We sell radio-control parts to builders of small model aircraft, and want a mini analog hobby servo under our own name to move control surfaces in thin wings.
A contract moulder of small plastic parts will make it and assemble it by hand.

1. Volume: 100,000 a year.
2. Mass: 4.7 g with output arm, lead and plug.
3. Mounting: the body, with its lead laid against it, passes from above through openings gauged for a 22 x 8 mm body. Two 2 mm fixing screws sit on the long centreline, 27.4 mm apart. Length over the mounting is at most 33 mm.
4. Height: at most 18 mm below the mounting face, and 25 mm overall.
5. Output on 4.8 V: 0.11 N m at stall, and 60 degrees in 0.2 s or less unloaded.
6. Travel: at least 60 degrees either side of centre on pulses of 1 to 2 ms at 50 Hz. Overtravel must not harm the position sensing.
7. Arm: takes 0.6 mm wire pushrods at three or more radii, the longest at least 6 mm. The arm's own free play, measured at the outermost hole, is at most 0.4 mm.
8. Supply: one or two lithium cells or a receiver, 3.7 to 7.4 V nominal and 8.4 V at most. The plug fits three 0.64 mm square pins at 2.54 mm, supply in the middle.
9. Abuse: survives a control surface jammed for 5 s at full command, on any of these supplies, and a tug on the lead.
10. Environment: dry outdoor flying at 0 to 40 °C, including damp air. No rain.
11. Tooling: moulds open in one straight line, without side slides. In reinforced plastics, long walls averaging much under 0.8 mm do not fill.

**Design reasoning**

**What an 8 mm body leaves**

Width decides most of this servo. With walls of 0.6 to 0.8 mm, nothing inside can be much over 6.4 mm across. The output must give 110 N mm. A pushrod in a hole at 6.6 mm then pulls 110 / 6.6 = 17 N, and one at 3.6 mm 31 N, which loads the arm, the output bearings and the mounting ears. The worst electrical case is a jam on a full two-cell pack.

**Motor standing, output at the other end**

A motor lying along the case would take 10 mm of its 22 mm length and put its shaft square to the output, so it would need a crown gear. Standing up, a 6 x 10 mm coreless motor takes 6 mm of length and every gear is a plain spur. A 7 mm motor would leave 0.5 mm a side and no way for the lead. The 6 mm motor stands 0.25 mm off centre, so the wires pass on its wider side.

The motor turns at 21,500 rpm unloaded and stalls at 0.68 N mm on 5 V. That is a lot of torque for this size, and the supplier must confirm it.

**Five stages, because the wheels cannot grow**

The ratio is 3.25 x 5.375 x 4.125 x 2.2 x 2.3 = 365. At 88.5% a stage, and with the voltage lost in the board, stall torque on 4.8 V is 0.68 x 0.96 x 0.94 x 365 x 0.543 = 121 N mm. Free speed is 6 x 21,500 x 0.96 / 365 = 340 deg/s.

Four stages would be simpler. But the last two meshes need coarse teeth, which holds them to 2.2 and 2.3 in this width. Two stages would then have to make 72:1, or 8.5 each. That means about 68 teeth on a 6.4 mm wheel, roughly 0.09 module, and the slower of the two would carry some 28 N mm. Five stages let the module grow from 0.11 to 0.25 and the wheels from 0.75 to 3.85 mm wide.

The last mesh carries 110 / 2.70 = 41 N on its base circle. I estimate 60 to 85 MPa at the roots of the three slow meshes before the notch is counted, against about 170 MPa for moist glass-filled nylon. The hardest stall, worked out below, makes that 85 x 1.18 = 100 MPa, so a notch factor of 1.7 would break a tooth. That factor must be worked out before release. Even teeth that bear a stall will not bear endless stalls.

The two long pinions have ten teeth. This leaves 0.61 mm between bore and tooth root and over 1 mm at the tips, which averages about 0.8 mm. They fill with little to spare. The same modules and pins with eight teeth would leave under 0.4 mm at the root.

**A floor through the gearbox**

The third wheel has a 3.18 mm tip radius and its axis is 3.49 mm from the fourth pin, so it sweeps over that 0.9 mm pin. The pin must end beneath it. One open gear room gives its top no support, so the upper band has a floor at 13.7 to 14.3 mm. The two slow stages run below it and the three fast ones above. A boss under the floor reaches into the fourth wheel, which shortens the pin's free span to 5.8 mm.

**Holding the output upright**

The lid's collar alone cannot hold the output: the 41 N tooth force acts about 9 mm below a bearing only 1 mm long. A 3 mm post on the middle case therefore reaches 2.4 mm into the output wheel. With the pushrod pull at the inner hole added, the post sees about 47 N and the collar 42 N. Bending at the post's root is 47 x 1.4 / 2.49 = 26 MPa.

A potentiometer sits under the output, and its flatted shaft passes up through the hollow post. Its bush has 0.06 mm of play against 0.05 mm on the post and 0.03 mm in the collar, so the bearings take most of the side load. A lug on the output gear meets two posts in the band at 92 degrees either side. The potentiometer has 110 degrees either side, so it never reaches its own ends.

**Two cells without breaking teeth**

Fed straight from 8.4 V, the motor would stall at 8.4 / 4.8 = 1.75 times the torque. A step-down converter on the board holds it to 5 V and passes lower supplies through. The hardest stall is then about 0.13 N m, which adds up to 18% to the loads worked out here for 0.11 N m.

Stall heat is then 0.35² x 14 = 1.7 W in a 1.3 g motor, or about 3 K/s even if the whole motor shares it. The controller must therefore cut the drive to about a third after one second.

**Shells, gears and bought parts**

- The four shells are moulded in unfilled nylon, which fills the cup's 0.65 mm wall. They part across the height, so no mould needs a slide. The lead's slot is open at the top, and a tab on the band closes it.
- Four 0.9 x 16 mm screws clamp the stack and thread into the cup.
- The output and compound gears are 30% glass-filled nylon, moulded with their bores. The motor pinion is acetal.
- The horn is nylon. It is pushed onto a 15-tooth spline and held by a 1.2 x 4 mm screw.
- The board is 0.6 mm glass-epoxy. The label and the insulating slip under the motor are die-cut polyester film.
- Motor, potentiometer, hardened gear pins, thrust washer, screws and plug are bought.

**The lead's way out**

Three 0.7 mm wires rise from the board through an open bay, loop over a saddle in the middle case and leave through the slot. A tug bears first on the saddle, which keeps most of it off the solder. A 0.5 mm guard keeps the wires off the third pinion. Outside, a groove 0.75 mm deep takes the ribbon, so it adds nothing to the 8 mm width.

**Building and opening it**

1. Press the pinion on the motor. Stick the slip on the board, then solder potentiometer, motor and lead to it in the open.
2. Press the two long pins into the middle case, push the electrics in from below, and lay the lead over its saddle.
3. Set this into the cup. Add washer, output gear and fourth gear, and grease them.
4. Press the two short pins into the band and fit it. Add the third, first and second gears, and grease.
5. Fit lid, screws, label, horn and plug.

With the horn and four screws out, the lid lifts off the fast gears; the slow ones are under the band.

**Check against the brief**

- Straight-opening moulds: met, as all shells and gears are moulded without slides. Volume: not shown. The moulder must work out cavities and cycle times for 100,000 a year, and the time for hand assembly is to be tested.
- Mass, 4.7 g: to be tested. Motor, potentiometer and plug take 2.0 g, which leaves 2.7 g for the rest. There is no reserve, so the other pieces, the board's components and the full lead must be summed before tooling.
- Opening: met at nominal sizes, to be tested on moulded bodies. The body is 22 x 8 mm at its widest, and the laid-in lead stays only 0.03 mm inside that.
- Mounting: met. The 3 mm open slots are centred 27.4 mm apart, and the ears span 29.6 mm.
- Height: met. 16.3 mm below the mounting face, and 21.9 mm over the horn screw.
- Torque and speed: to be tested. Calculation gives 0.121 N m and 0.18 s, if the motor delivers its stated torque. Tooth life is to be tested too.
- Travel: to be tested. The stops allow 92 degrees either side and protect the potentiometer if they bear the hardest stall, 130 / 2.2 = 59 N at the lug, which is still to be checked. The control code is still to be written.
- Arm: met. 0.7 mm holes at 3.6, 5.1 and 6.6 mm.
- Free play: to be tested. I estimate 2.8 degrees, or 0.32 mm at the outer hole, besides the 0.1 mm between wire and hole. It depends on core pins ground to size after first shots, and on finer moulding than ordinary housings need.
- Plug: met, with three sockets at 2.54 mm and the supply wire in the middle. Supply range: to be tested with the electronics.
- Five-second jam and lead tug: to be tested. The jam relies on the drive cut-back, which has yet to be coded, and on the teeth's strength at the notch.
- Environment: running in damp air, and at 0 and 40 °C, is to be tested. Nothing is sealed.
- Wall filling: met narrowly in the two long pinions.

design.py (build123d, millimetres) builds the pieces and their assembly, and ends with product, the parts list, where each made piece names the folder of its shop programs. Its other words: bodies: what moves as one, the first standing still; joins: how the copies of a body hold; joints: a tree, each at 0 in the pose drawn; stops: copies that meet at the end of a range; couples: gears, screws, belts and cables; cables: drawn only; order: each copy with the way it comes from, and how far; show: about six seconds of the product at work; stands: false if it is held, hung or bolted down; mounted: what a wall, door or bench holds; carries: the load of its use; yearly: how many are made in a year; spec: the ratings, loads, sizes and flows of such a product; drives: what moves each axis; tools: tool points with their payload. Part 1 of 2:

FILE: design.py
"""Slim 4.7 g analog servo: four case shells, a five-stage spur train, a coreless motor, a potentiometer and a control board."""

import math
from typing import NamedTuple

from build123d import *


# Case. The four shells share one origin, the middle of the underside.
LENGTH, WIDTH, HEIGHT = 22, 8, 17
CORNER_R, BOTTOM_END_R = 0.6, 1.2
LID_SEAM, BAND_SEAM = 16.3, 13
CUP_SEAM, CUP_SEAM_LOW, SEAM_STEP_X = 5.9, 3.9, 2.8
REVEAL_TOP, REVEAL = 6.5, 0.1  # the strip of the middle case above the cup's seam is set back
WALL, CUP_WALL, DRAFT = 0.8, 0.65, 0.5
ROOM = 0.15  # round what turns; the walls are scooped out for it
LEAD_IN, FINE_LEAD_IN = 0.3, 0.12  # at the mouths of seats; the fine one where the wall has no room for more
LIP, LIP_PLAY, LIP_CRUSH, BAND_LIP_Z, LID_LIP_Z = 0.6, 0.03, 0.02, 12, 14.8  # lips guide each shell in, and their ribs centre it without play
RIB_R, RIB_CRUSH, RIB_RELIEF = 0.3, 0.045, 0.03  # crush ribs in the pockets of motor and potentiometer

# Lid
EAR_SPAN, EAR_CORNER_R, EAR_EDGE_R = 29.6, 0.25, 0.12
EAR_SLOT, EAR_SLOT_PITCH = 3, 27.4
CROWN_TOP, CROWN_INSET, CROWN_EDGE_R, SCALLOP_D, SCALLOP_EDGE_R = 17.6, 0.15, 0.4, 2.1, 0.15
PAD_TOP, PAD_WIDTH, PAD_EDGE_R, PAD_BLEND_R = 18.2, 5.8, 0.35, 0.25
COLLAR_TOP, COLLAR_D = 18.35, 4.9
RING, RING_TOP, RING_D = (-0.95, 0), 18.3, 3.1  # the second boss: a low ring round a dimple with a pip
DIMPLE_FLOOR, DIMPLE_D, DIMPLE_EDGE_R, NUB_TOP, NUB_D = 17.8, 1.9, 0.25, 17.95, 0.9
CEILING, LID_LIP_X, LID_RIB_ANGLE = 17, 9.4, 65
LABEL, LABEL_R, LABEL_X, FILM = (5.6, 5.2), 0.5, 5.9, 0.1

# Case screws
SCREW_PITCH = (20.2, 6.2)
SCREW_HEAD_D, SCREW_HEAD_H = 1.5, 0.7
SCREW_D, SCREW_LENGTH, SCREW_THREAD, SCREW_LEAD = 0.9, 16, 3, 0.3
SCREW_CLEAR_D, SCREW_PILOT_D, SCREW_PILOT_Z, SCREW_BOSS_R = 1.05, 0.72, 0.6, 0.9

# Lead exit in the -y wall. The groove takes the whole lead, so that the servo passes a 22 x 8 cut-out
EXIT_X, EXIT_WIDTH, EXIT_SILL, TAB_TIP_Z, GROOVE_DEPTH, GROOVE_R = 6.5, 2.4, 6, 11.5, 0.75, 0.3
TAB, TAB_PLAY, CHANNEL_X, CHANNEL_WALL = 0.42, 0.05, 2.2, 0.55  # the wall is thinner where the lead arches along it

# Floors inside the case
CUP_FLOOR = 0.7
DECK = (5.5, 6.4)  # middle case, under the two slow stages
BAND_FLOOR = (13.7, 14.3)  # upper band, under the three fast stages
BRIDGE_TOP = 15.2  # the floor is thicker from wall to wall over the fourth pin
BULKHEAD, WEB_TOP, KEY_TOP = 0.6, 9.4, 12.9  # the bulkhead parts the slow stages from the wire bay, and runs up the walls as two keys
BAY_X = (0.7, 4.9)  # the wire bay, open through the deck

# Axes
OUTPUT = (-6.9, 0)
MOTOR = (7.25, 0.25)  # off centre, so that the lead passes beside it
HORN_ANGLE = 10.5
STOP_ANGLE = 92  # either side of centre


class Stage(NamedTuple):
    """A pair of involute spur gears. The pinion is shifted out against undercut, the wheel for a stronger root."""

    module: float
    pinion: int
    wheel: int
    pinion_shift: float
    wheel_shift: float
    wheel_z: tuple  # underside and top of the wheel
    pinion_z: float  # the pinion's free end
    root_relief: float = 0  # the pinion's roots are this much deeper

    @property
    def ratio(self):
        return self.wheel / self.pinion

    @property
    def centres(self):
        teeth, shift = self.pinion + self.wheel, self.pinion_shift + self.wheel_shift
        wanted = involute(PRESSURE) + 2 * shift * math.tan(PRESSURE) / teeth
        working = PRESSURE
        for _ in range(8):
            working -= (involute(working) - wanted) / math.tan(working) ** 2
        return self.module * teeth / 2 * math.cos(PRESSURE) / math.cos(working)

    @property
    def pinion_radii(self):
        middle = self.pinion / 2 + self.pinion_shift
        return self.module * (middle - PINION_DEDENDUM) - self.root_relief, self.module * (middle + PINION_ADDENDUM)

    @property
    def wheel_radii(self):
        root, tip = self.pinion_radii
        reach = self.centres - TIP_CLEARANCE * self.module
        return reach - tip, reach - root - self.root_relief


def involute(angle):
    return math.tan(angle) - angle


def meeting(a, from_a, b, from_b):
    """The point at these distances from a and b, left of the line from a to b."""
    span = math.dist(a, b)
    turn = math.atan2(b[1] - a[1], b[0] - a[0]) + math.acos((from_a**2 + span**2 - from_b**2) / (2 * from_a * span))
    return a[0] + from_a * math.cos(turn), a[1] + from_a * math.sin(turn)


# Gear train, 365 : 1. Contact ratios are 1.25 to 1.31, and 1.16 or more with all play open.
# At 0.11 N m the three slow meshes bear 60 to 85 MPa at the root where one tooth carries alone; moist PA6-GF30 breaks at about 170 in bending.
# The two long pinions have ten teeth, which leaves rim enough to fill round a moulded bore
PRESSURE = math.radians(20)
PINION_ADDENDUM, PINION_DEDENDUM, TIP_CLEARANCE, ROOT_BLEND = 0.93, 1.2, 0.15, 0.45  # in modules
PINION_LASH, WHEEL_LASH = 0.005, 0.02  # off the teeth's thickness, so that a mesh runs free where its pins stand close
ROOT_RELIEF = 0.01  # in the four finer pinions, to clear the corners of the wheels' tips
STAGE_1 = Stage(0.11, 8, 26, 0.45, -0.1, (14.95, 15.7), 15.8, ROOT_RELIEF)
STAGE_2 = Stage(0.13, 8, 43, 0.45, 0.2, (16.05, 16.8), 16.8, ROOT_RELIEF)
STAGE_3 = Stage(0.18, 8, 33, 0.45, 0.2, (14.5, 15.7), 14.5, ROOT_RELIEF)
STAGE_4 = Stage(0.21, 10, 22, 0.6, 0.1, (10.7, 13.5), 10.45, ROOT_RELIEF)
STAGE_5 = Stage(0.25, 10, 23, 0.5, 0.25, (6.6, 10.45), 6.25)
RATIO = math.prod(stage.ratio for stage in (STAGE_1, STAGE_2, STAGE_3, STAGE_4, STAGE_5))
FOURTH = (OUTPUT[0] + STAGE_5.centres, 0)
THIRD = (FOURTH[0] + STAGE_4.centres, 0)
SECOND = (THIRD[0] + STAGE_3.centres, 0)
FIRST = meeting(MOTOR, STAGE_1.centres, SECOND, STAGE_2.centres)
END_FLOAT, HEAD_FLOAT = 0.05, 0.12  # under and over each gear; wheels that overlap stay apart with all of it taken up
GATE_RADIUS, PIP = 1.5, 0.1  # the gates leave pips on the wheels; band and lid are relieved over them
GATE_GROOVE = (0.7, 0.2)  # wide and deep; it sinks the pips of the three larger compound gears
# Plays on the diameter, which leave the horn under 3 degrees of lash. The moulds' core pins are ground to size after first shots
BORE_PLAY, JOURNAL_PLAY, SEAT_PLAY, PIN_PRESS = 0.015, 0.03, 0.01, 0.025


class Pin(NamedTuple):
    """A hardened, pointed gear pin, pressed to the bottom of a blind seat below and steadied in a seat above."""

    at: tuple
    d: float
    length: float
    foot: float
    boss_d: float

    @property
    def roof(self):
        return self.foot + self.length + END_FLOAT

    @property
    def lead_in(self):
        return LEAD_IN * self.d


# Gear pins, ground to length. At 0.11 N m none presses on a seat with more than 30 MPa
FIRST_PIN = Pin(FIRST, 0.4, 4, 13.5, 1.3)
SECOND_PIN = Pin(SECOND, 0.6, 4.3, 13.2, 1.6)
THIRD_PIN = Pin(THIRD, 0.6, 9, 8.3, 2)
FOURTH_PIN = Pin(FOURTH, 0.9, 10, 3.95, 2.1)
FOURTH_SEAT_Z = 12  # the band's boss reaches down into the fourth wheel
SECOND_HUB = (2.4, 0.15)  # across and high, under the wheel; it feeds the pinion in the mould

# Output gear and its stops. It runs in the lid, and on a post of the deck inside its wheel
JOURNAL_D, SHAFT_D, POST_D, POST_TOP = 3.2, 3.32, 3, 9
POST_PLAY = 0.05  # the unfilled post swells more than the filled gear round it
OUTPUT_GATE, OUTPUT_GATE_NOTCH = 2, (0.8, 0.35)  # its radius; wide and deep, so that the pip stays clear of the deck
SPLINE_TEETH, SPLINE_D, SPLINE_ROOT_D, SPLINE_Z, SPLINE_PRESS = 15, 3.15, 2.75, (18.5, 20.5), 0.02
LUG_WIDTH, LUG_REACH, CORE_TOP = 1.2, 2.55, 15
STOP_WIDTH, STOP_TOP = 1.2, 16.1
WASHER = (1.4, 2.6, 0.2)  # on top of the post

# Horn
HUB_D, HUB_Z, HUB_EDGE_R = 4.7, (18.6, 21.7), 0.18
ARM_REACH, ARM_ROOT, ARM_TIP, ARM_Z = 7.9, 3.6, 2.8, (20.1, 21.3)
ARM_EDGE_R, ARM_BLEND_R = 0.3, 0.2
HORN_HOLES, HORN_HOLE_D = (3.6, 5.1, 6.6), 0.7
HORN_SEAT_D, HORN_SEAT_Z, HORN_HEAD_D, HORN_HEAD_H = 2, 21.2, 1.9, 0.7
HORN_SCREW_D, HORN_SCREW_LENGTH, HORN_SCREW_LEAD, HORN_PILOT_D = 1.2, 4, 0.35, 1

# Board, parts downward, and where its wires and pins go through it
BOARD, BOARD_T, BOARD_Z, BOARD_PLAY = (20.2, 6.3), 0.6, 2, 0.2
BOARD_TOP = BOARD_Z + BOARD_T
BOARD_HOLE_D, LEDGE_X, LEDGE = 0.55, (-7, 3.5), (1.2, 0.5)
SOLDER_PIN_D, SOLDER_PIN_END = 0.35, BOARD_Z - 0.5
POT_PINS = [(-8.5, y) for y in (-1.3, 0, 1.3)]
LEAD_HOLES = [(x, -2.1) for x in (1.1, 2.25, 3.4)]
MOTOR_PINS = [(8.9, MOTOR[1] + y) for y in (-0.8, 0.8)]
SLIP, SLIP_X = (3.6, 4.2), 6.3

# Motor: coreless 0610 with solder pins, standing on the slip; on 5 V 21500 rpm unloaded and 0.68 mN m at stall
MOTOR_D, MOTOR_LENGTH, MOTOR_PILOT, MOTOR_PLAY = 6, 10, (2.4, 0.55), 0.01
MOTOR_SHAFT_D, MOTOR_SHAFT_FLAT, MOTOR_SHAFT_TOP = 0.8, 0.25, 14.4
MOTOR_VOLTS, MOTOR_RPM, MOTOR_STALL, MOTOR_OHMS = 5, 21500, 0.00068, 14
LISTED_VOLTS, BOARD_OHMS, STAGE_EFFICIENCY = 4.8, 0.9, 0.885  # of converter and bridge in series; of teeth and pin together, greased
MOTOR_FOOT = BOARD_TOP + FILM
MOTOR_SEAT_Z = MOTOR_FOOT + MOTOR_LENGTH + 0.2  # underside of the band's ring round the pilot
PINION_HUB_D, PINION_HUB_Z, PINION_PRESS = 2.2, (13.35, BAND_FLOOR[1]), 0.03
PINION_NECK_D, PINION_NECK_TOP = 1.4, 14.65  # the gate pips under the first wheel pass beside the neck and over the hub

POT_D, POT_HEIGHT, POT_FLAT, POT_SEAT_Z, POT_PLAY = 5.4, 2.8, 2.3, 3.9, 0.06
POT_SHAFT_D, POT_SHAFT_FLAT, POT_SHAFT_FOOT, POT_SHAFT_TOP = 1.2, 0.3, 3.4, 11.5
POT_TOP = BOARD_TOP + POT_HEIGHT

WIRE_D = 0.7
LEAD_FALL = [(-3.6, 8.6), (-4.6, 6.8), (-5.7, 4.9), (-7.2, 3.2), (-9.3, 1.9), (-11.8, 1.1), (-14.8, 0.6), (-19, 0.4), (-24, 0.4)]
ARCH_R = 2.25  # inside, each wire arches over beside the motor
ARCHES = [(-3.13, 10, 5), (-3.22, 10.6, 16), (-3.22, 11.1, 24)]  # the y and z where it starts, and how far it heads inward
GUARD_WALL = 0.5  # between the wires and the third pinion
SADDLE_X, SADDLE_END_Y, SADDLE_TOP = (3.7, 4.3), -1.4, 11.8  # the wires loop over it, so a pull bears on the case

# Plug: the three-way radio-control socket for 0.64 square pins at 2.54
PLUG, PLUG_PITCH, PLUG_KEY, PLUG_PIN = (7.8, 14, 2.6), 2.54, 0.6, 0.64
CONTACT, CONTACT_LENGTH, CONTACT_BACK = 1.5, 11, 2
PLUG_Y = -32


def pull(z_from, z_to, taper=0, mode=Mode.ADD, outline=None):
    """Extrudes the outline, or else the sketch just drawn, between two heights, narrowing from the first by the taper."""
    solids = extrude(outline, amount=abs(z_to - z_from), dir=(0, 0, 1), mode=Mode.PRIVATE).solids()
    if taper:
        solids = [solid.draft(solid.faces().filter_by(Plane.XY, reverse=True), Plane.XY, taper) for solid in solids]
    add([Pos(0, 0, z_from) * (solid if z_to > z_from else solid.mirror(Plane.XY)) for solid in solids], mode=mode)


def round_feature(at, d_from, d_to, z_from, z_to, mode):
    """A cylinder or cone along z."""
    (low, d_low), (high, d_high) = sorted([(z_from, d_from), (z_to, d_to)])
    with Locations((*at, (low + high) / 2)):
        if d_low == d_high:
            Cylinder(d_low / 2, high - low, mode=mode)
        else:
            Cone(d_low / 2, d_high / 2, high - low, mode=mode)


def boss(at, d, z_root, z_end, taper=1):
    round_feature(at, d, d - 2 * abs(z_end - z_root) * math.tan(math.radians(taper)), z_root, z_end, Mode.ADD)


def seat(at, d, z_mouth, z_end, lead_in=LEAD_IN):
    """A hole, chamfered at its mouth."""
    round_feature(at, d, d, z_mouth, z_end, Mode.SUBTRACT)
    if lead_in:
        round_feature(at, d + 2 * lead_in, d, z_mouth, z_mouth + math.copysign(lead_in, z_end - z_mouth), Mode.SUBTRACT)


def patch(x_from, x_to, y_from=-WIDTH, y_to=WIDTH, mode=Mode.ADD):
    """A rectangle between these limits, in the sketch being drawn."""
    with Locations(((x_from + x_to) / 2, (y_from + y_to) / 2)):
        Rectangle(abs(x_to - x_from), abs(y_to - y_from), mode=mode)


def edges_at(part, z):
    return [edge for edge in part.edges() if abs(edge.bounding_box().min.Z - z) + edge.bounding_box().size.Z < 1e-4]


SCREWS = [(sx * SCREW_PITCH[0] / 2, sy * SCREW_PITCH[1] / 2) for sx in (-1, 1) for sy in (-1, 1)]
EXIT = (EXIT_X - EXIT_WIDTH / 2, EXIT_X + EXIT_WIDTH / 2)
INNER_Y, CUP_INNER_Y = WIDTH / 2 - WALL, WIDTH / 2 - CUP_WALL
BULKHEAD_X = (BAY_X[0] - BULKHEAD, BAY_X[0])


def room_outline(inset=0, wall=WALL):
    """The inside of the walls, with a screw boss in each corner."""
    with BuildSketch() as room:
        Rectangle(LENGTH - 2 * (wall + inset), WIDTH - 2 * (wall + inset))
        with Locations(*SCREWS):
            Circle(SCREW_BOSS_R + inset, mode=Mode.SUBTRACT)
        fillet(room.vertices(), 0.4 - inset)
    return room.sketch


def lip(outline, z_root, z_end):
    """A spigot that hangs from z_root, with a lead-in at its end."""
    pull(z_root, z_end + LEAD_IN, outline=outline)
    pull(z_end + LEAD_IN, z_end, 35, outline=outline)


def against_boss(screw, angle=45):
    """Where a lip's rib stands to press on the inner side of a screw boss, at this angle to the case's length."""
    reach = Vector(SCREW_BOSS_R + RIB_R - LIP_CRUSH, 0).rotate(Axis.Z, angle)
    return tuple(v - math.copysign(step, v) for v, step in zip(screw, reach))


def disc(at, radius, mode=Mode.ADD):
    """A circle, in the sketch being drawn."""
    with Locations(at):
        Circle(radius, mode=mode)


def tooth_outline(module, teeth, shift, radii, lash):
    """Involute teeth with fully rounded roots; one tooth points along +x."""
    root, tip = radii
    base = module * teeth / 2 * math.cos(PRESSURE)
    foot = max(base, root + ROOT_BLEND * module)
    thick = (math.pi / 2 + 2 * shift * math.tan(PRESSURE) - lash / module) / teeth + involute(PRESSURE)
    flank = [(r, thick - involute(math.acos(base / r))) for r in (foot + (tip - foot) * part for part in (0, 0.12, 0.35, 0.65, 1))]
    pitch = 2 * math.pi / teeth

    def point(radius, angle):
        return radius * math.cos(angle), radius * math.sin(angle)

    with BuildSketch() as outline:
        with BuildLine():
            for middle in (k * pitch for k in range(teeth)):
                rising, falling = ([point(r, middle + side * half) for r, half in flank] for side in (-1, 1))
                Spline(*rising)
                Line(rising[-1], falling[-1])
                Spline(*falling)
                ThreePointArc(falling[0], point(root, middle + pitch / 2), point(foot, middle + pitch - flank[0][1]))
        make_face()
    return outline.sketch


def wheel_outline(stage):
    return tooth_outline(stage.module, stage.wheel, stage.wheel_shift, stage.wheel_radii, WHEEL_LASH)


def pinion_outline(stage):
    return tooth_outline(stage.module, stage.pinion, stage.pinion_shift, stage.pinion_radii, PINION_LASH)


def spline_outline(play=0):
    """The serration between output shaft and horn."""
    corners = [(step, d / 2 + play) for step, d in ((-0.12, SPLINE_D), (0.12, SPLINE_D), (0.38, SPLINE_ROOT_D), (0.62, SPLINE_ROOT_D))]
    with BuildSketch() as outline:
        Polygon(*[Vector(r, 0).rotate(Axis.Z, 360 * (k + step) / SPLINE_TEETH) for k in range(SPLINE_TEETH) for step, r in corners], align=None)
    return outline.sketch


def flatted(d, flat):
    """A circle with a flat on its +x side, that far from its centre."""
    with BuildSketch() as outline:
        Circle(d / 2)
        patch(flat, d, mode=Mode.SUBTRACT)
    return outline.sketch


def crush_ribs(at, d, angles):
    """Ribs round a pocket that stand a little into the body of diameter d, in the sketch being drawn."""
    with Locations(*[Vector(at) + Vector(d / 2 - RIB_CRUSH + RIB_R, 0).rotate(Axis.Z, angle) for angle in angles]):
        Circle(RIB_R, mode=Mode.SUBTRACT)


def make_bottom_cup():
    groove_y = GROOVE_DEPTH - WIDTH / 2
    with BuildPart() as cup:
        with BuildSketch():
            Rectangle(LENGTH, WIDTH)
        pull(CUP_SEAM, 0, DRAFT)
        fillet(ShapeList(edges_at(cup, 0)).filter_by(Axis.Y), BOTTOM_END_R)
        fillet([edge for edge in cup.edges() if edge.center().Z < CUP_SEAM - 1 and edge.bounding_box().size.Y < 1], CORNER_R)
        # Room for the board; the wall steps in behind the lead's groove, and is scooped out for the motor's foot
        with BuildSketch():
            add(room_outline(wall=CUP_WALL))
            patch(EXIT[0] - CUP_WALL, EXIT[1] + CUP_WALL, -WIDTH, groove_y + CUP_WALL, Mode.SUBTRACT)
        pull(CUP_SEAM, CUP_FLOOR, DRAFT, Mode.SUBTRACT)
        fillet(edges_at(cup, CUP_FLOOR), 0.3)
        seat(MOTOR, MOTOR_D + 2 * END_FLOAT, CUP_SEAM, BOARD_TOP - ROOM, 0)
        with BuildSketch(Plane.YZ.offset(EXIT_X)) as groove:
            foot_y = groove_y + CUP_SEAM_LOW * math.tan(math.radians(DRAFT))
            Polygon((-WIDTH, CUP_SEAM_LOW), (-WIDTH, -1), (0, -1), (0, 0), (foot_y, 0), (groove_y, CUP_SEAM_LOW), align=None)
            fillet(groove.vertices().sort_by_distance((groove_y, 0))[0], GROOVE_R)
        extrude(amount=EXIT_WIDTH / 2, both=True, mode=Mode.SUBTRACT)
        # The rim steps down under the motor
        with BuildSketch():
            patch(SEAM_STEP_X, LENGTH)
        pull(CUP_SEAM_LOW, CUP_SEAM, mode=Mode.SUBTRACT)
        # Ledges that carry the board
        with BuildSketch():
            with Locations(*[(x, side * CUP_INNER_Y) for x in LEDGE_X for side in (-1, 1)]):
                Rectangle(LEDGE[0], 2 * LEDGE[1])
        pull(CUP_FLOOR - END_FLOAT, BOARD_Z, DRAFT)
        # Pilots for the case screws, all starting at the lower rim
        for screw in SCREWS:
            if screw[0] < SEAM_STEP_X:
                seat(screw, SCREW_CLEAR_D, CUP_SEAM, CUP_SEAM_LOW, FINE_LEAD_IN)
            seat(screw, SCREW_PILOT_D, CUP_SEAM_LOW, SCREW_PILOT_Z, FINE_LEAD_IN)
    return cup.part


def motor_ring():
    """The wall round the motor, seen from above."""
    with BuildSketch() as ring:
        disc(MOTOR, MOTOR_D / 2 + WALL)
        patch(BAY_X[1], LENGTH)
    return ring.sketch


def lead_channel():
    """The way of the lead along the inside of the -y wall, in the sketch being drawn."""
    patch(CHANNEL_X, EXIT[1], CHANNEL_WALL - WIDTH / 2, 0)


def make_middle_case():
    third_boss_top, fourth_well, mid_wall = STAGE_4.pinion_z - END_FLOAT, STAGE_5.pinion_z - END_FLOAT, (WIDTH - CHANNEL_WALL) / 2
    with BuildPart() as case:
        with BuildSketch():
            RectangleRounded(LENGTH, WIDTH, CORNER_R)
        pull(BAND_SEAM, CUP_SEAM_LOW, DRAFT)
        with BuildSketch():
            patch(-LENGTH, SEAM_STEP_X)
        pull(CUP_SEAM, 0, mode=Mode.SUBTRACT)
        with BuildSketch():
            patch(-LENGTH, SEAM_STEP_X)
            RectangleRounded(LENGTH - 2 * REVEAL, WIDTH - 2 * REVEAL, CORNER_R - REVEAL, mode=Mode.SUBTRACT)
        pull(CUP_SEAM, REVEAL_TOP, mode=Mode.SUBTRACT)
        # The room above the deck, and the wire bay that opens through it
        with BuildSketch():
            add(room_outline())
            disc(OUTPUT, STAGE_5.wheel_radii[1] + ROOM + 0.05)
            disc(MOTOR, MOTOR_D / 2 + ROOM - 0.02)
            lead_channel()
        pull(BAND_SEAM, DECK[1], DRAFT, Mode.SUBTRACT)
        with BuildSketch():
            patch(BULKHEAD_X[1], LENGTH, HEAD_FLOAT - INNER_Y, INNER_Y - HEAD_FLOAT)
            add(motor_ring(), mode=Mode.SUBTRACT)
        pull(CUP_SEAM_LOW, DECK[1], mode=Mode.SUBTRACT)
        # The deck and the potentiometer's keyed seat are also the spigot that enters the cup
        for x_end, z_end in ((BULKHEAD_X[1], DECK[0]), (FOURTH[0] - FOURTH_PIN.d, POT_SEAT_Z)):
            with BuildSketch(mode=Mode.PRIVATE) as spigot:
                add(room_outline(2 * LIP_PLAY, CUP_WALL))
                patch(x_end, LENGTH, mode=Mode.SUBTRACT)
            lip(spigot.sketch, CUP_SEAM, z_end)
        # Ribs push the potentiometer against its flat
        with BuildSketch():
            with Locations(OUTPUT):
                add(flatted(POT_D + 2 * RIB_RELIEF, POT_FLAT))
            crush_ribs(OUTPUT, POT_D, range(60, 301, 60))
        pull(POT_SEAT_Z, POT_TOP, mode=Mode.SUBTRACT)
        round_feature(OUTPUT, POT_D + 2 * FINE_LEAD_IN, POT_D - 2 * FINE_LEAD_IN, POT_SEAT_Z, POT_SEAT_Z + LEAD_IN, Mode.SUBTRACT)
        # The post on which the output gear runs; the potentiometer's shaft passes through it freely
        boss(OUTPUT, POST_D, DECK[1], POST_TOP, 0)
        chamfer(edges_at(case, POST_TOP), LEAD_IN)
        fillet([edge for edge in edges_at(case, DECK[1]) if edge.is_closed], ROOM)
        seat(OUTPUT, POT_SHAFT_D + 2 * ROOM, POT_TOP, POST_TOP)
        # Bulkhead and web brace the third pin's boss both ways; the band's lip butts against the keys
        with BuildSketch():
            patch(*BULKHEAD_X, -mid_wall, mid_wall)
        pull(DECK[1], KEY_TOP, DRAFT)
        with BuildSketch():
            patch(0, CHANNEL_X, LIP - INNER_Y, INNER_Y - LIP)
        pull(KEY_TOP, third_boss_top - ROOM, DRAFT, Mode.SUBTRACT)
        with BuildSketch():
            patch(THIRD[0], MOTOR[0] - MOTOR_D / 2 - 2 * ROOM, 0, BULKHEAD)
        pull(CUP_SEAM, WEB_TOP, DRAFT)
        boss(THIRD, THIRD_PIN.boss_d + ROOM, CUP_SEAM, third_boss_top)
        boss(FOURTH, FOURTH_PIN.boss_d + 2 * ROOM, DECK[0], FOURTH_PIN.foot - LIP)
        seat(FOURTH, 2 * (STAGE_5.pinion_radii[1] + ROOM), DECK[1], fourth_well, 0)
        for pin, mouth in ((THIRD_PIN, third_boss_top), (FOURTH_PIN, fourth_well)):
            seat(pin.at, pin.d - PIN_PRESS, mouth, pin.foot, pin.lead_in)
        # The motor's ribbed pocket, which it enters from below
        with BuildSketch():
            disc(MOTOR, MOTOR_D / 2 + RIB_RELIEF)
            crush_ribs(MOTOR, MOTOR_D, range(15, 360, 60))
        pull(DECK[1], CUP_SEAM_LOW, mode=Mode.SUBTRACT)
        round_feature(MOTOR, MOTOR_D + LEAD_IN, MOTOR_D - 2 * FINE_LEAD_IN, CUP_SEAM_LOW, CUP_SEAM_LOW + 2 * LEAD_IN, Mode.SUBTRACT)
        # Two ribs guide the cup and stop the board
        with BuildSketch():
            with Locations(*[(LEDGE_X[1], side * (CUP_INNER_Y - 2 * LIP_PLAY - LIP / 2)) for side in (-1, 1)]):
                Rectangle(LEDGE[0], LIP)
        pull(CUP_SEAM, BOARD_TOP, DRAFT)
        chamfer(edges_at(case, BOARD_TOP), FINE_LEAD_IN)
        # The saddle that relieves the lead
        with BuildSketch():
            patch(*SADDLE_X, -mid_wall, SADDLE_END_Y)
        pull(CUP_SEAM, SADDLE_TOP, DRAFT / 2)
        fillet([edge for edge in edges_at(case, SADDLE_TOP) if edge.length > 1], 0.25)
        # The lead's slot, and the groove below it
        with BuildSketch():
            patch(*EXIT, -WIDTH, MOTOR[1] - MOTOR_D / 3)
        pull(BAND_SEAM, EXIT_SILL, DRAFT, Mode.SUBTRACT)
        with BuildSketch():
            patch(*EXIT, -WIDTH, GROOVE_DEPTH - WIDTH / 2)
        pull(CUP_SEAM_LOW, EXIT_SILL, DRAFT, Mode.SUBTRACT)
        for screw in SCREWS:
            seat(screw, SCREW_CLEAR_D, BAND_SEAM, CUP_SEAM_LOW, FINE_LEAD_IN)
    return case.part


def make_upper_band():
    first_boss_top, second_boss_top = STAGE_1.wheel_z[0] - END_FLOAT, STAGE_3.pinion_z - END_FLOAT
    key_x = BULKHEAD_X[0] + (KEY_TOP - DECK[1]) * math.tan(math.radians(DRAFT))
    pinion_way = STAGE_4.pinion_radii[1] + ROOM
    with BuildPart() as band:
        with BuildSketch():
            RectangleRounded(LENGTH, WIDTH, CORNER_R)
        pull(BAND_SEAM, LID_SEAM, DRAFT)
        # Room for the fast stages
        with BuildSketch():
            add(room_outline())
            for at, stage in ((FIRST, STAGE_1), (THIRD, STAGE_3)):
                disc(at, stage.wheel_radii[1] + ROOM)
        pull(LID_SEAM, BAND_FLOOR[1], DRAFT, Mode.SUBTRACT)
        # A lip round the slow stages, and the recess for the fourth wheel, the motor's head and the arches of the lead
        with BuildSketch(mode=Mode.PRIVATE) as spigot:
            add(room_outline(LIP_PLAY))
            patch(key_x - 2 * LIP_PLAY, LENGTH, mode=Mode.SUBTRACT)
        lip(spigot.sketch, BAND_SEAM, BAND_LIP_Z)
        with BuildSketch():
            add(room_outline())
            patch(-LENGTH, BULKHEAD_X[1], mode=Mode.SUBTRACT)
            patch(OUTPUT[0], CHANNEL_X, LIP_PLAY + LIP - INNER_Y, INNER_Y - LIP - LIP_PLAY)
            disc(OUTPUT, LUG_REACH + ROOM)
            disc(FOURTH, STAGE_4.wheel_radii[1] + ROOM)
            lead_channel()
        pull(BAND_LIP_Z, BAND_FLOOR[0], mode=Mode.SUBTRACT)
        # Four ribs centre it between the screw bosses and the keys of the middle case
        inset = RIB_R - LIP_CRUSH
        for at in [against_boss(screw) for screw in SCREWS[:2]] + [(key_x - inset, side * (INNER_Y - inset)) for side in (-1, 1)]:
            boss(at, 2 * RIB_R, BAND_SEAM, BAND_LIP_Z + LEAD_IN, 2)
        # A bridge between the output's shaft and the third wheel backs the fourth pin's seat and the stops
        with BuildSketch():
            patch(OUTPUT[0], FOURTH[0] + FOURTH_PIN.boss_d / 2)
            disc(THIRD, STAGE_3.wheel_radii[1] + ROOM + END_FLOAT, Mode.SUBTRACT)
            add(room_outline(-LIP_PLAY), mode=Mode.INTERSECT)
        pull(BAND_FLOOR[1], BRIDGE_TOP)
        # The output's lug swings in a sector of the floor, between two posts
        ends = [(side, Location(OUTPUT, 180 - side * STOP_ANGLE)) for side in (-1, 1)]
        with BuildSketch():
            for side, end in ends:
                with Locations(end):
                    patch(SHAFT_D / 2 + ROOM, WIDTH, -side * LUG_WIDTH / 2, -side * (LUG_WIDTH / 2 + STOP_WIDTH))
            add(room_outline(-LIP_PLAY), mode=Mode.INTERSECT)
        pull(BAND_FLOOR[1], STOP_TOP)
        with BuildSketch():
            for side, end in ends:
                with Locations(end):
                    patch(-LUG_WIDTH, WIDTH, -side * LUG_WIDTH / 2, side * WIDTH)
            disc(OUTPUT, LUG_REACH + ROOM, Mode.INTERSECT)
        pull(BAND_FLOOR[0], BRIDGE_TOP, mode=Mode.SUBTRACT)
        # The tab closes the top of the lead's slot
        with BuildSketch():
            patch(EXIT[0] + TAB_PLAY, EXIT[1] - TAB_PLAY, -WIDTH / 2, TAB - WIDTH / 2)
        pull(BAND_SEAM, TAB_TIP_Z, DRAFT)
        # A guard keeps the lead off the third pinion's teeth; its bevelled end pushes the wires aside as the band goes on
        with BuildSketch():
            disc(THIRD, pinion_way + GUARD_WALL)
            disc(THIRD, pinion_way, Mode.SUBTRACT)
            patch(-LENGTH, BULKHEAD_X[1], mode=Mode.SUBTRACT)
        pull(BAND_FLOOR[0], STAGE_4.pinion_z, DRAFT)
        chamfer(max(edges_at(band, STAGE_4.pinion_z), key=lambda edge: edge.length), GUARD_WALL / 2)
        # Seats for three pins and the motor's pilot; ways for the output shaft and the third pinion
        seat(FOURTH, 2 * (GATE_RADIUS + LEAD_IN), BAND_FLOOR[0], BAND_FLOOR[0] + PIP, 0)
        boss(FOURTH, FOURTH_PIN.boss_d, BAND_FLOOR[0] + PIP, FOURTH_SEAT_Z)
        boss(MOTOR, MOTOR_PILOT[0] + 2 * WALL, BAND_FLOOR[0], MOTOR_SEAT_Z)
        for pin, mouth in ((FIRST_PIN, first_boss_top), (SECOND_PIN, second_boss_top)):
            boss(pin.at, min(pin.boss_d, 2 * STAGE_3.pinion_radii[0]), BAND_FLOOR[1], mouth)
            boss(pin.at, pin.boss_d, BAND_FLOOR[0], pin.foot - 0.3)
            seat(pin.at, pin.d - PIN_PRESS, mouth, pin.foot, pin.lead_in)
        seat(FOURTH, FOURTH_PIN.d + SEAT_PLAY, FOURTH_SEAT_Z, FOURTH_PIN.roof)
        seat(MOTOR, MOTOR_PILOT[0] + SEAT_PLAY, MOTOR_SEAT_Z, first_boss_top, ROOM)
        seat(OUTPUT, SHAFT_D + 2 * ROOM, BAND_FLOOR[0], STOP_TOP)
        seat(THIRD, 2 * pinion_way, *reversed(BAND_FLOOR), FINE_LEAD_IN)
        for screw in SCREWS:
            seat(screw, SCREW_CLEAR_D, LID_SEAM, BAND_SEAM, FINE_LEAD_IN)
    return band.part


def make_lid():
    with BuildPart() as lid:
        # Flange with the two slotted ears
        with BuildSketch() as flange:
            Rectangle(EAR_SPAN, WIDTH)
            with GridLocations(EAR_SLOT_PITCH + EAR_SLOT, 0, 2, 1):
                SlotCenterToCenter(EAR_SLOT, EAR_SLOT, mode=Mode.SUBTRACT)
            fillet([corner for corner in flange.vertices() if abs(corner.X) > EAR_SPAN / 2 - 0.01], EAR_CORNER_R)
        pull(LID_SEAM, HEIGHT)
        fillet(edges_at(lid, HEIGHT), EAR_EDGE_R)
        # Raised crown, scalloped for the screw heads
        with BuildSketch():
            RectangleRounded(LENGTH, WIDTH - 2 * CROWN_INSET, CORNER_R)
        pull(HEIGHT, CROWN_TOP, 10)
        fillet(edges_at(lid, CROWN_TOP), CROWN_EDGE_R)
        for screw in SCREWS:
            round_feature(screw, SCALLOP_D - 0.1, SCALLOP_D + 0.1, HEIGHT, CROWN_TOP, Mode.SUBTRACT)
        fillet([edge for edge in edges_at(lid, CROWN_TOP) if edge.geom_type != GeomType.LINE], SCALLOP_EDGE_R)
        # Oval pad with the output's collar and the second boss
        with BuildSketch():
            SlotCenterPoint(((OUTPUT[0] + RING[0]) / 2, 0), RING, PAD_WIDTH)
        pull(CROWN_TOP, PAD_TOP, 10)
        fillet(edges_at(lid, PAD_TOP), PAD_EDGE_R)
        fillet(lid.faces().filter_by_position(Axis.Z, CROWN_TOP - 0.001, CROWN_TOP + 0.001)[0].inner_wires()[0].edges(), PAD_BLEND_R)
        boss(OUTPUT, COLLAR_D, PAD_TOP, COLLAR_TOP, 15)
        boss(RING, RING_D, PAD_TOP, RING_TOP, 55)
        seat(RING, DIMPLE_D, RING_TOP, DIMPLE_FLOOR, 0)
        fillet(min(edges_at(lid, RING_TOP), key=lambda edge: edge.length), DIMPLE_EDGE_R)
        boss(RING, NUB_D, DIMPLE_FLOOR, NUB_TOP, 40)
        # A lip at each end enters the band before any pin meets its seat; four ribs centre it between the screw bosses
        lip(room_outline(LIP_PLAY), LID_SEAM, LID_LIP_Z)
        with BuildSketch():
            patch(-LID_LIP_X, LID_LIP_X)
            for side in (-1, 1):
                patch(-LENGTH, LENGTH, side * against_boss(SCREWS[-1], LID_RIB_ANGLE)[1], side * WIDTH)
        pull(LID_LIP_Z, LID_SEAM, mode=Mode.SUBTRACT)
        with BuildSketch():
            SlotOverall(LENGTH - 2 * (WALL + LIP), 2 * (LUG_REACH + ROOM))
            disc(SECOND, STAGE_2.wheel_radii[1] + ROOM)
        pull(LID_LIP_Z, CEILING, mode=Mode.SUBTRACT)
        for screw in SCREWS:
            boss(against_boss(screw, LID_RIB_ANGLE), 2 * RIB_R, LID_SEAM, LID_LIP_Z + LEAD_IN, 2)
        # Bosses steady three pins and keep their gears down. The third is cut back for the second wheel; the label covers the other two seats
        with BuildSketch():
            disc(THIRD, THIRD_PIN.boss_d / 2)
            disc(SECOND, STAGE_2.wheel_radii[1] + ROOM, Mode.SUBTRACT)
        pull(CEILING, STAGE_3.wheel_z[1] + HEAD_FLOAT)
        seat(THIRD, THIRD_PIN.d + SEAT_PLAY, STAGE_3.wheel_z[1] + HEAD_FLOAT, THIRD_PIN.roof, THIRD_PIN.lead_in)
        seat(SECOND, 2 * (GATE_RADIUS + LEAD_IN), CEILING, CEILING + PIP, 0)
        for pin, gear_top in ((FIRST_PIN, STAGE_2.pinion_z), (SECOND_PIN, STAGE_2.wheel_z[1])):
            boss(pin.at, pin.boss_d, CEILING + PIP, gear_top + HEAD_FLOAT)
            seat(pin.at, pin.d + SEAT_PLAY, gear_top + HEAD_FLOAT, CROWN_TOP, FINE_LEAD_IN)
        seat(OUTPUT, JOURNAL_D + JOURNAL_PLAY, CEILING, COLLAR_TOP)
        for screw in SCREWS:
            seat(screw, SCREW_CLEAR_D, HEIGHT, LID_SEAM, 0)
    return lid.part


def bevel_end(radius, z, size):
    """Chamfers all teeth at one end: the lower end if size is positive."""
    with BuildSketch(Plane.XZ, mode=Mode.PRIVATE) as corner:
        Polygon((radius - abs(size), z), (radius + abs(size), z), (radius + abs(size), z + 2 * size), align=None)
    revolve(corner.sketch, Axis.Z, mode=Mode.SUBTRACT)


def compound_gear(driven, driving, pin, recess_z=None, hub=None, groove=GATE_GROOVE):
    """The wheel of one stage over the pinion of the next. Its origin is the pinion's free end, which is bevelled to slide into mesh."""
    underside, top = sorted(abs(z - driving.pinion_z) for z in driven.wheel_z)
    bore_top = recess_z - driving.pinion_z if recess_z else top
    with BuildPart() as gear:
        extrude(pinion_outline(driving), amount=underside)
        bevel_end(driving.pinion_radii[1], 0, driving.module)
        with BuildSketch(Plane.XY.offset(underside)):
            add(wheel_outline(driven))
        extrude(amount=top - underside)
        if hub:
            boss((0, 0), hub[0], underside, underside - hub[1])
        if recess_z:
            round_feature((0, 0), pin.boss_d + 2 * ROOM, pin.boss_d + ROOM, top, bore_top, Mode.SUBTRACT)
        if groove:
            with BuildSketch():
                Circle(GATE_RADIUS + groove[0] / 2)
                Circle(GATE_RADIUS - groove[0] / 2, mode=Mode.SUBTRACT)
            pull(top, top - groove[1], mode=Mode.SUBTRACT)
            fillet([edge for edge in edges_at(gear, top - groove[1]) if edge.radius > GATE_RADIUS or not recess_z], groove[1] / 2)
        for mouth in (0, bore_top):
            seat((0, 0), pin.d + BORE_PLAY, mouth, bore_top / 2, pin.lead_in / 2)
    return gear.part


def make_first_gear():
    return compound_gear(STAGE_1, STAGE_2, FIRST_PIN, groove=None)  # it goes in pinion up


def make_second_gear():
    return compound_gear(STAGE_2, STAGE_3, SECOND_PIN, hub=SECOND_HUB)


def make_third_gear():
    return compound_gear(STAGE_3, STAGE_4, THIRD_PIN)


def make_fourth_gear():
    return compound_gear(STAGE_4, STAGE_5, FOURTH_PIN, FOURTH_SEAT_Z - HEAD_FLOAT)


def make_motor_pinion():
    """Solid teeth over a neck and a hub, whose blind flatted bore bottoms on the motor's shaft."""
    hub, neck, length, bore = (z - PINION_HUB_Z[0] for z in (PINION_HUB_Z[1], PINION_NECK_TOP, STAGE_1.pinion_z, MOTOR_SHAFT_TOP))
    with BuildPart() as pinion:
        extrude(pinion_outline(STAGE_1), amount=length)
        bevel_end(STAGE_1.pinion_radii[1], length, -STAGE_1.module)
        boss((0, 0), PINION_HUB_D, hub, 0)
        boss((0, 0), PINION_NECK_D, hub, neck)
        extrude(flatted(MOTOR_SHAFT_D - PINION_PRESS, MOTOR_SHAFT_FLAT - PINION_PRESS / 2), amount=bore, mode=Mode.SUBTRACT)
        round_feature((0, 0), MOTOR_SHAFT_D + FINE_LEAD_IN, 2 * MOTOR_SHAFT_FLAT - FINE_LEAD_IN, 0, 0.25, Mode.SUBTRACT)
    return pinion.part


def make_output_gear():
    """Wheel, stop lug, shaft and spline in one; the top of the lug keeps it down under the lid. Heights are the case's."""
    axis, shaft_top, roof = (0, 0), CEILING - HEAD_FLOAT, POST_TOP + WASHER[2] + END_FLOAT
    with BuildPart() as gear:
        with BuildSketch():
            add(spline_outline())
        pull(*SPLINE_Z)
        bevel_end(SPLINE_D / 2, SPLINE_Z[1], -LEAD_IN)
        boss(axis, JOURNAL_D, shaft_top, SPLINE_Z[0], 0)
        boss(axis, SHAFT_D, STAGE_5.wheel_z[1], shaft_top, DRAFT)
        with BuildSketch():
            patch(-WIDTH, 0, -LUG_WIDTH / 2, LUG_WIDTH / 2)
            Circle(LUG_REACH, mode=Mode.INTERSECT)
        pull(STAGE_5.wheel_z[1], shaft_top)
        with BuildSketch():
            add(wheel_outline(STAGE_5))
        pull(*STAGE_5.wheel_z)
        seat(axis, POST_D + POST_PLAY, STAGE_5.wheel_z[0], roof)
        # The gate lies in a notch at the bore's mouth
        with BuildSketch():
            SlotCenterPoint(axis, (OUTPUT_GATE, 0), OUTPUT_GATE_NOTCH[0])
            patch(-WIDTH, 0, mode=Mode.SUBTRACT)
        pull(STAGE_5.wheel_z[0], STAGE_5.wheel_z[0] + OUTPUT_GATE_NOTCH[1], mode=Mode.SUBTRACT)
        # Flatted pocket for the potentiometer's shaft, cored on up the shaft; a crush rib at its back takes out the lash
        with BuildSketch():
            add(flatted(POT_SHAFT_D + POT_PLAY, POT_SHAFT_FLAT))
            crush_ribs(axis, POT_SHAFT_D, [180])
        pull(roof, POT_SHAFT_TOP + 0.2, mode=Mode.SUBTRACT)
        with BuildSketch():
            add(flatted(POT_SHAFT_D - 0.1, POT_SHAFT_FLAT - 0.02))
        pull(POT_SHAFT_TOP + 0.2, CORE_TOP, DRAFT, Mode.SUBTRACT)
        round_feature(axis, POT_SHAFT_D + 2 * LEAD_IN, 2 * POT_SHAFT_FLAT, roof, roof + 0.6, Mode.SUBTRACT)
        seat(axis, HORN_PILOT_D, SPLINE_Z[1], HORN_SEAT_Z - HORN_SCREW_LENGTH - 0.7, 0.15)
    return gear.part


def make_horn():
    """Two arms along y. Heights are the case's."""
    tip_y = ARM_REACH - ARM_TIP / 2
    with BuildPart() as horn:
        with BuildSketch():
            with BuildLine():
                for side in (-1, 1):
                    out = Line((side * ARM_ROOT / 2, 0), (side * ARM_TIP / 2, side * tip_y))
                    tip = TangentArc(out @ 1, (-side * ARM_TIP / 2, side * tip_y), tangent=out % 1)
                    Line(tip @ 1, (-side * ARM_ROOT / 2, 0))
            make_face()
        pull(*ARM_Z)
        fillet(edges_at(horn, ARM_Z[1]) + edges_at(horn, ARM_Z[0]), ARM_EDGE_R)
        skirt = ARM_Z[0] - ARM_EDGE_R
        boss((0, 0), HUB_D, skirt, HUB_Z[1], 0)
        hub = horn.faces().filter_by(GeomType.CYLINDER).sort_by(SortBy.AREA)[-1]
        fillet([edge for edge in hub.edges() if skirt < edge.center().Z < ARM_Z[1] + 0.01 and abs(edge.center().Y) > ARM_ROOT / 4], ARM_BLEND_R)
        boss((0, 0), HUB_D, skirt, HUB_Z[0], 2)
        fillet(edges_at(horn, HUB_Z[1]), HUB_EDGE_R)
        with BuildSketch():
            add(spline_outline(-SPLINE_PRESS / 2))
        pull(HUB_Z[0], SPLINE_Z[1], mode=Mode.SUBTRACT)
        round_feature((0, 0), SPLINE_D + 0.2, SPLINE_ROOT_D - 0.1, HUB_Z[0], HUB_Z[0] + 0.35, Mode.SUBTRACT)
        seat((0, 0), HORN_SEAT_D, HUB_Z[1], HORN_SEAT_Z, 0)
        seat((0, 0), HORN_SCREW_D + 0.1, HORN_SEAT_Z, SPLINE_Z[1], 0)
        with Locations(*[(0, side * radius, ARM_Z[1]) for radius in HORN_HOLES for side in (-1, 1)]):
            Hole(HORN_HOLE_D / 2)
    return horn.part


def board_outline():
    """The board seen from above as it lies in the case."""
    with BuildSketch() as outline:
        Rectangle(*BOARD)
        with Locations(*SCREWS):
            Circle(SCREW_BOSS_R + BOARD_PLAY, mode=Mode.SUBTRACT)
        edge_x, edge_y = EXIT[0] - CUP_WALL - BOARD_PLAY, GROOVE_DEPTH - CUP_INNER_Y + BOARD_PLAY
        with Locations((edge_x, edge_y - 0.5)):
            with Locations((LENGTH / 2, 0)):
                SlotOverall(LENGTH, 1, mode=Mode.SUBTRACT)
    return outline.sketch


def make_board():
    """The bare board, parts side up; it is turned over to go in."""
    with BuildPart() as board:
        with BuildSketch():
            add(board_outline().mirror(Plane.XZ))
            with Locations(*[(x, -y) for x, y in POT_PINS + LEAD_HOLES + MOTOR_PINS]):
                Circle(BOARD_HOLE_D / 2, mode=Mode.SUBTRACT)
        extrude(amount=BOARD_T, dir=(0, 0, 1))
    return board.part


def film(size):
    with BuildPart() as sheet:
        with BuildSketch():
            RectangleRounded(*size, LABEL_R)
        extrude(amount=FILM)
    return sheet.part


def make_label():
    return film(LABEL)


def make_insulating_slip():
    return film(SLIP)


def tapping_screw(d, length, head_d, head_h):
    """A domed cross-head screw for plastics."""
    with BuildPart() as screw:
        with BuildSketch(Plane.XZ):
            with BuildLine():
                Polyline((0, head_h), (0, -length), (d / 3, -length), (d / 2, d / 3 - length), (d / 2, 0), (head_d / 2, 0), (head_d / 2, 0.4 * head_h))
                ThreePointArc((head_d / 2, 0.4 * head_h), (0.38 * head_d, 0.8 * head_h), (0.18 * head_d, head_h))
                Line((0.18 * head_d, head_h), (0, head_h))
            make_face()
        revolve(axis=Axis.Z)
        for plane in (Plane.XZ, Plane.YZ):
            with BuildSketch(plane):
                Polygon((-0.33 * head_d, head_h), (-0.08 * head_d, 0.2 * head_h), (0.08 * head_d, 0.2 * head_h), (0.33 * head_d, head_h), align=None)
            extrude(amount=0.07 * head_d, both=True, mode=Mode.SUBTRACT)
    return screw.part


def make_case_screw():
    return tapping_screw(SCREW_D, SCREW_LENGTH, SCREW_HEAD_D, SCREW_HEAD_H)


def make_horn_screw():
    return tapping_screw(HORN_SCREW_D, HORN_SCREW_LENGTH, HORN_HEAD_D, HORN_HEAD_H)


def gear_pin(pin):
    with BuildPart() as needle:
        boss((0, 0), pin.d, 0, pin.length, 0)
        chamfer(needle.edges().filter_by(GeomType.CIRCLE), pin.d / 4)
    return needle.part


def make_thrust_washer():
    bore, outside, thickness = WASHER
    with BuildPart() as washer:
        with BuildSketch():
            Circle(outside / 2)
            Circle(bore / 2, mode=Mode.SUBTRACT)
        extrude(amount=thickness)
    return washer.part


def make_motor():
    """Can, front bush and brush cap, standing on z = 0, with two pins that reach through the board."""
    with BuildPart() as motor:
        boss((0, 0), MOTOR_D, 0, MOTOR_LENGTH, 0)
        chamfer(edges_at(motor, 0), FINE_LEAD_IN)
        fillet(edges_at(motor, MOTOR_LENGTH), 0.4)
        boss((0, 0), MOTOR_PILOT[0], MOTOR_LENGTH, MOTOR_LENGTH + MOTOR_PILOT[1], 0)
        with BuildSketch(Plane.XZ):  # the seam of the brush cap
            patch(MOTOR_D / 2 - 0.08, MOTOR_D, 1.4, 1.55)
        revolve(axis=Axis.Z, mode=Mode.SUBTRACT)
        for x, y in MOTOR_PINS:
            boss((x - MOTOR[0], y - MOTOR[1]), SOLDER_PIN_D, 0, SOLDER_PIN_END - MOTOR_FOOT, 0)
        seat((0, 0), MOTOR_SHAFT_D + MOTOR_PLAY, MOTOR_LENGTH + MOTOR_PILOT[1], 1, 0)
    return motor.part

def make_motor_rotor():
    with BuildPart() as rotor:
        top = MOTOR_SHAFT_TOP - MOTOR_FOOT
        boss((0, 0), MOTOR_SHAFT_D, 1 + END_FLOAT, top, 0)
        chamfer(edges_at(rotor, top), MOTOR_SHAFT_D / 10)
        with BuildSketch():
            patch(MOTOR_SHAFT_FLAT, MOTOR_SHAFT_D)
        pull(MOTOR_LENGTH + MOTOR_PILOT[1] + END_FLOAT, top, mode=Mode.SUBTRACT)
    return rotor.part


def make_potentiometer():
    """Flatted body below z = 0, with three pins that reach through the board."""
    with BuildPart() as pot:
        with BuildSketch():
            add(flatted(POT_D, POT_FLAT))
        pull(0, -POT_HEIGHT)
        chamfer(edges_at(pot, 0), LEAD_IN)
        for x, y in POT_PINS:
            boss((x - OUTPUT[0], y - OUTPUT[1]), SOLDER_PIN_D, -POT_HEIGHT, SOLDER_PIN_END - POT_TOP, 0)
        seat((0, 0), POT_SHAFT_D + POT_PLAY, 0, POT_SHAFT_FOOT - END_FLOAT - POT_TOP, 0)
    return pot.part


def make_potentiometer_shaft():
    top = POT_SHAFT_TOP - POT_TOP
    with BuildPart() as shaft:
        boss((0, 0), POT_SHAFT_D, POT_SHAFT_FOOT - POT_TOP, top, 0)
        with BuildSketch():
            patch(POT_SHAFT_FLAT, POT_SHAFT_D)
        pull(POST_TOP + WASHER[2] - POT_TOP, top, mode=Mode.SUBTRACT)
        chamfer(edges_at(shaft, top), FINE_LEAD_IN)
    return shaft.part


def make_plug_housing():
    """The wires enter at y = 0 and the pins at the far end; two bevelled corners key it."""
    width, length, height = PLUG
    with BuildPart() as plug:
        with BuildSketch(Plane.XZ) as section:
            Rectangle(width, height)
            chamfer(section.vertices().group_by(Axis.Y)[0], PLUG_KEY)
        extrude(amount=length)
        for size, depth in ((CONTACT, CONTACT_BACK + CONTACT_LENGTH), (PLUG_PIN + 0.3, length)):
            with BuildSketch(Plane.XZ):
                with GridLocations(PLUG_PITCH, 0, 3, 1):
                    Rectangle(size, size)
            extrude(amount=depth, mode=Mode.SUBTRACT)
        with BuildSketch():  # latch windows
            with Locations((0, -0.6 * length)):
                with GridLocations(PLUG_PITCH, 0, 3, 1):
                    Rectangle(CONTACT - 0.2, 3)
        extrude(amount=height, mode=Mode.SUBTRACT)
    return plug.part


def make_plug_contact():
    """A box socket with its crimp barrel at y = 0."""
    with BuildPart() as contact:
        with BuildSketch(Plane.XZ):
            Circle(CONTACT / 3)
            Circle(WIRE_D / 2, mode=Mode.SUBTRACT)
        extrude(amount=CONTACT_LENGTH / 2)
        with BuildSketch(Plane.XZ.offset(CONTACT_LENGTH / 2)):
            Rectangle(CONTACT, CONTACT)
            Rectangle(PLUG_PIN + 0.1, PLUG_PIN + 0.1, mode=Mode.SUBTRACT)
        extrude(amount=CONTACT_LENGTH / 2)
    return contact.part


def meshed(at, teeth, mate_at, mate_teeth, mate_angle):
    """The angle at which a gear's teeth lie in the gaps of its mate."""
    line = math.degrees(math.atan2(at[1] - mate_at[1], at[0] - mate_at[0]))
    return line + 180 + (line - mate_angle) * mate_teeth / teeth + 180 / teeth


FOURTH_ANGLE = meshed(FOURTH, STAGE_5.pinion, OUTPUT, STAGE_5.wheel, HORN_ANGLE)
THIRD_ANGLE = meshed(THIRD, STAGE_4.pinion, FOURTH, STAGE_4.wheel, FOURTH_ANGLE)
SECOND_ANGLE = meshed(SECOND, STAGE_3.pinion, THIRD, STAGE_3.wheel, THIRD_ANGLE)
FIRST_ANGLE = meshed(FIRST, STAGE_2.pinion, SECOND, STAGE_2.wheel, SECOND_ANGLE)
MOTOR_ANGLE = meshed(MOTOR, STAGE_1.pinion, FIRST, STAGE_1.wheel, FIRST_ANGLE)


def lead_wire(k):
    """Wire k of the lead, 0 to 2: up from the board, over its arch, out under the tab, and down to the plug."""
    x, plug_x = EXIT_X + (k - 1) * WIRE_D, EXIT_X + (k - 1) * PLUG_PITCH
    (y, spring, heading), up = ARCHES[k], Vector(0, 0, 1)
    inward = Vector(-1, 0).rotate(Axis.Z, -heading)
    centre = Vector(x, y, spring) + inward * ARCH_R
    way = [(Vector(*LEAD_HOLES[k], BOARD_TOP), up)]
    for turn in (math.radians(angle) for angle in range(0, 181, 30)):
        way.append((centre + (inward * math.cos(turn) + up * math.sin(turn)) * ARCH_R, up * math.cos(turn) - inward * math.sin(turn)))
    fall = [way[-1][0], *(Vector(x, y, z) for y, z in LEAD_FALL)]
    way += [(here, (after - before).normalized()) for before, here, after in zip(fall, fall[1:], fall[2:])]
    way += [(point, Vector(0, -1, 0)) for point in (fall[-1], Vector(plug_x, PLUG_Y, PLUG[2] / 2), Vector(plug_x, PLUG_Y - CONTACT_BACK, PLUG[2] / 2))]
    return [["case", list(point), list(direction)] for point, direction in way]


def standing(at, z=0, angle=0):
    return Location((*at, z), (0, 0, angle))


if __name__ == "__main__":
    case_screw, plug_contact = make_case_screw(), make_plug_contact()
    assembly = Compound(children=[
        Location() * make_bottom_cup(),  # Bottom cup-1
        Location() * make_middle_case(),  # Middle case-1
        Location() * make_upper_band(),  # Upper band-1
        Location() * make_lid(),  # Lid-1
        *[standing(screw, HEIGHT, 20) * case_screw for screw in SCREWS],  # Case screw
        standing((LABEL_X, 0), CROWN_TOP) * make_label(),  # Label-1
        standing(OUTPUT, 0, HORN_ANGLE) * make_horn(),  # Horn-1
        standing(OUTPUT, HORN_SEAT_Z, HORN_ANGLE) * make_horn_screw(),  # Horn screw-1
        standing(OUTPUT, 0, HORN_ANGLE) * make_output_gear(),  # Output gear-1
        standing(OUTPUT, POST_TOP) * make_thrust_washer(),  # Thrust washer-1
        standing(FOURTH, STAGE_5.pinion_z, FOURTH_ANGLE) * make_fourth_gear(),  # Fourth gear-1
        standing(THIRD, STAGE_4.pinion_z, THIRD_ANGLE) * make_third_gear(),  # Third gear-1
        standing(SECOND, STAGE_3.pinion_z, SECOND_ANGLE) * make_second_gear(),  # Second gear-1
        Location((*FIRST, STAGE_2.pinion_z), (180, 0, -FIRST_ANGLE)) * make_first_gear(),  # First gear-1
        standing(FOURTH, FOURTH_PIN.foot) * gear_pin(FOURTH_PIN),  # Fourth pin-1
        standing(THIRD, THIRD_PIN.foot) * gear_pin(THIRD_PIN),  # Third pin-1
        standing(SECOND, SECOND_PIN.foot) * gear_pin(SECOND_PIN),  # Second pin-1
        standing(FIRST, FIRST_PIN.foot) * gear_pin(FIRST_PIN),  # First pin-1
        standing(MOTOR, PINION_HUB_Z[0], MOTOR_ANGLE) * make_motor_pinion(),  # Motor pinion-1
        standing(MOTOR, MOTOR_FOOT) * make_motor(),  # Motor-1
        standing(MOTOR, MOTOR_FOOT, MOTOR_ANGLE) * make_motor_rotor(),  # Motor rotor-1
        standing(OUTPUT, POT_TOP) * make_potentiometer(),  # Potentiometer-1
        standing(OUTPUT, POT_TOP, HORN_ANGLE) * make_potentiometer_shaft(),  # Potentiometer shaft-1
        Location((0, 0, BOARD_TOP), (180, 0, 0)) * make_board(),  # Board-1
        standing((SLIP_X, MOTOR[1]), BOARD_TOP) * make_insulating_slip(),  # Insulating slip-1
        standing((EXIT_X, PLUG_Y), PLUG[2] / 2) * make_plug_housing(),  # Plug housing-1
        *[standing((EXIT_X + k * PLUG_PITCH, PLUG_Y - CONTACT_BACK), PLUG[2] / 2) * plug_contact for k in (-1, 0, 1)],  # Plug contact
    ])

UP, DOWN = [0, 0, 1], [0, 0, -1]
TRAVEL = [-STOP_ANGLE - HORN_ANGLE, STOP_ANGLE - HORN_ANGLE]
STALL_TORQUE = round(MOTOR_STALL * LISTED_VOLTS / MOTOR_VOLTS * MOTOR_OHMS / (MOTOR_OHMS + BOARD_OHMS) * RATIO * STAGE_EFFICIENCY**5, 3)
FREE_SPEED = round(6 * MOTOR_RPM * LISTED_VOLTS / MOTOR_VOLTS / RATIO)
LISTED_TORQUE = 0.11
ROD_PULL = round(1000 * LISTED_TORQUE / HORN_HOLES[-1])  # newtons in the outer hole
MOTOR_NAME = "coreless DC motor 6 x 10, solder pins, flatted 0.8 shaft, 5 V 0.36 A 21500 rpm"
POT_NAME = "rotary potentiometer 5 kOhm, 220 degrees, flatted 1.2 shaft"
PLUG_NAME = "radio-control servo plug, 3 crimp sockets at 2.54, 3 A"


def made(folder, material, finish):
    return {"folder": folder, "material": material, "finish": finish}


def bought_pin(pin):
    return {"bought": f"hardened ground needle pin {pin.d} x {pin.length}", "material": "bearing steel 100Cr6", "finish": "steel"}


def bought_screw(d, length, thread, lead):
    threads = [{"male": True, "d": d, "pitch": -lead, "from": [0, 0, thread - length], "to": [0, 0, -length]}]
    return {"bought": f"thread-forming cross pan head screw {d} x {length}", "material": "steel", "finish": "nickel", "threads": threads}


def spindle(name, at, z):
    return {"name": name, "type": "hinge", "on": "case", "moves": name, "at": [*at, z], "axis": UP}


def put(*copies, way=UP, travel=25):
    return {"put": list(copies), "from": way, "travel": travel}


product = {
    "name": "Slim mini analog servo, 4.7 g",
    "yearly": 100000,
    "pieces": {
        "Bottom cup": made("bottom_cup", "PA6", "black plastic"),
        "Middle case": made("middle_case", "PA6", "black plastic"),
        "Upper band": made("upper_band", "PA6", "black plastic"),
        "Lid": made("lid", "PA6", "black plastic"),
        "Horn": made("horn", "PA6", "#f8dc38 plastic"),
        "Output gear": made("output_gear", "PA6-GF30", "white plastic"),
        "Fourth gear": made("fourth_gear", "PA6-GF30", "white plastic"),
        "Third gear": made("third_gear", "PA6-GF30", "white plastic"),
        "Second gear": made("second_gear", "PA6-GF30", "white plastic"),
        "First gear": made("first_gear", "PA6-GF30", "white plastic"),
        "Motor pinion": made("motor_pinion", "acetal (POM)", "white plastic"),
        "Board": made("board", "FR4", "green plastic"),  # the green is its solder mask
        "Label": made("label", "PET", "#1fa3dc plastic"),
        "Insulating slip": made("insulating_slip", "PET", "white plastic"),
        "Case screw": bought_screw(SCREW_D, SCREW_LENGTH, SCREW_THREAD, SCREW_LEAD),
        "Horn screw": bought_screw(HORN_SCREW_D, HORN_SCREW_LENGTH, HORN_SCREW_LENGTH, HORN_SCREW_LEAD),
        "First pin": bought_pin(FIRST_PIN),
        "Second pin": bought_pin(SECOND_PIN),
        "Third pin": bought_pin(THIRD_PIN),
        "Fourth pin": bought_pin(FOURTH_PIN),
        "Thrust washer": {"bought": "nylon shim washer {} x {} x {}".format(*WASHER), "material": "PA6", "finish": "white plastic"},
        "Motor": {"bought": MOTOR_NAME, "material": "steel", "finish": "nickel", "grams": 1.3},
        "Motor rotor": {"bought": MOTOR_NAME, "material": "steel", "finish": "steel", "grams": 0.02},
        "Potentiometer": {"bought": POT_NAME, "material": "PBT-GF30", "finish": "dark grey plastic", "grams": 0.2},
        "Potentiometer shaft": {"bought": POT_NAME, "material": "brass", "finish": "brass", "grams": 0.06},
        "Plug housing": {"bought": PLUG_NAME, "material": "PBT-GF30", "finish": "black plastic", "grams": 0.25},
        "Plug contact": {"bought": PLUG_NAME, "material": "phosphor bronze", "finish": "gold", "grams": 0.05},
    },
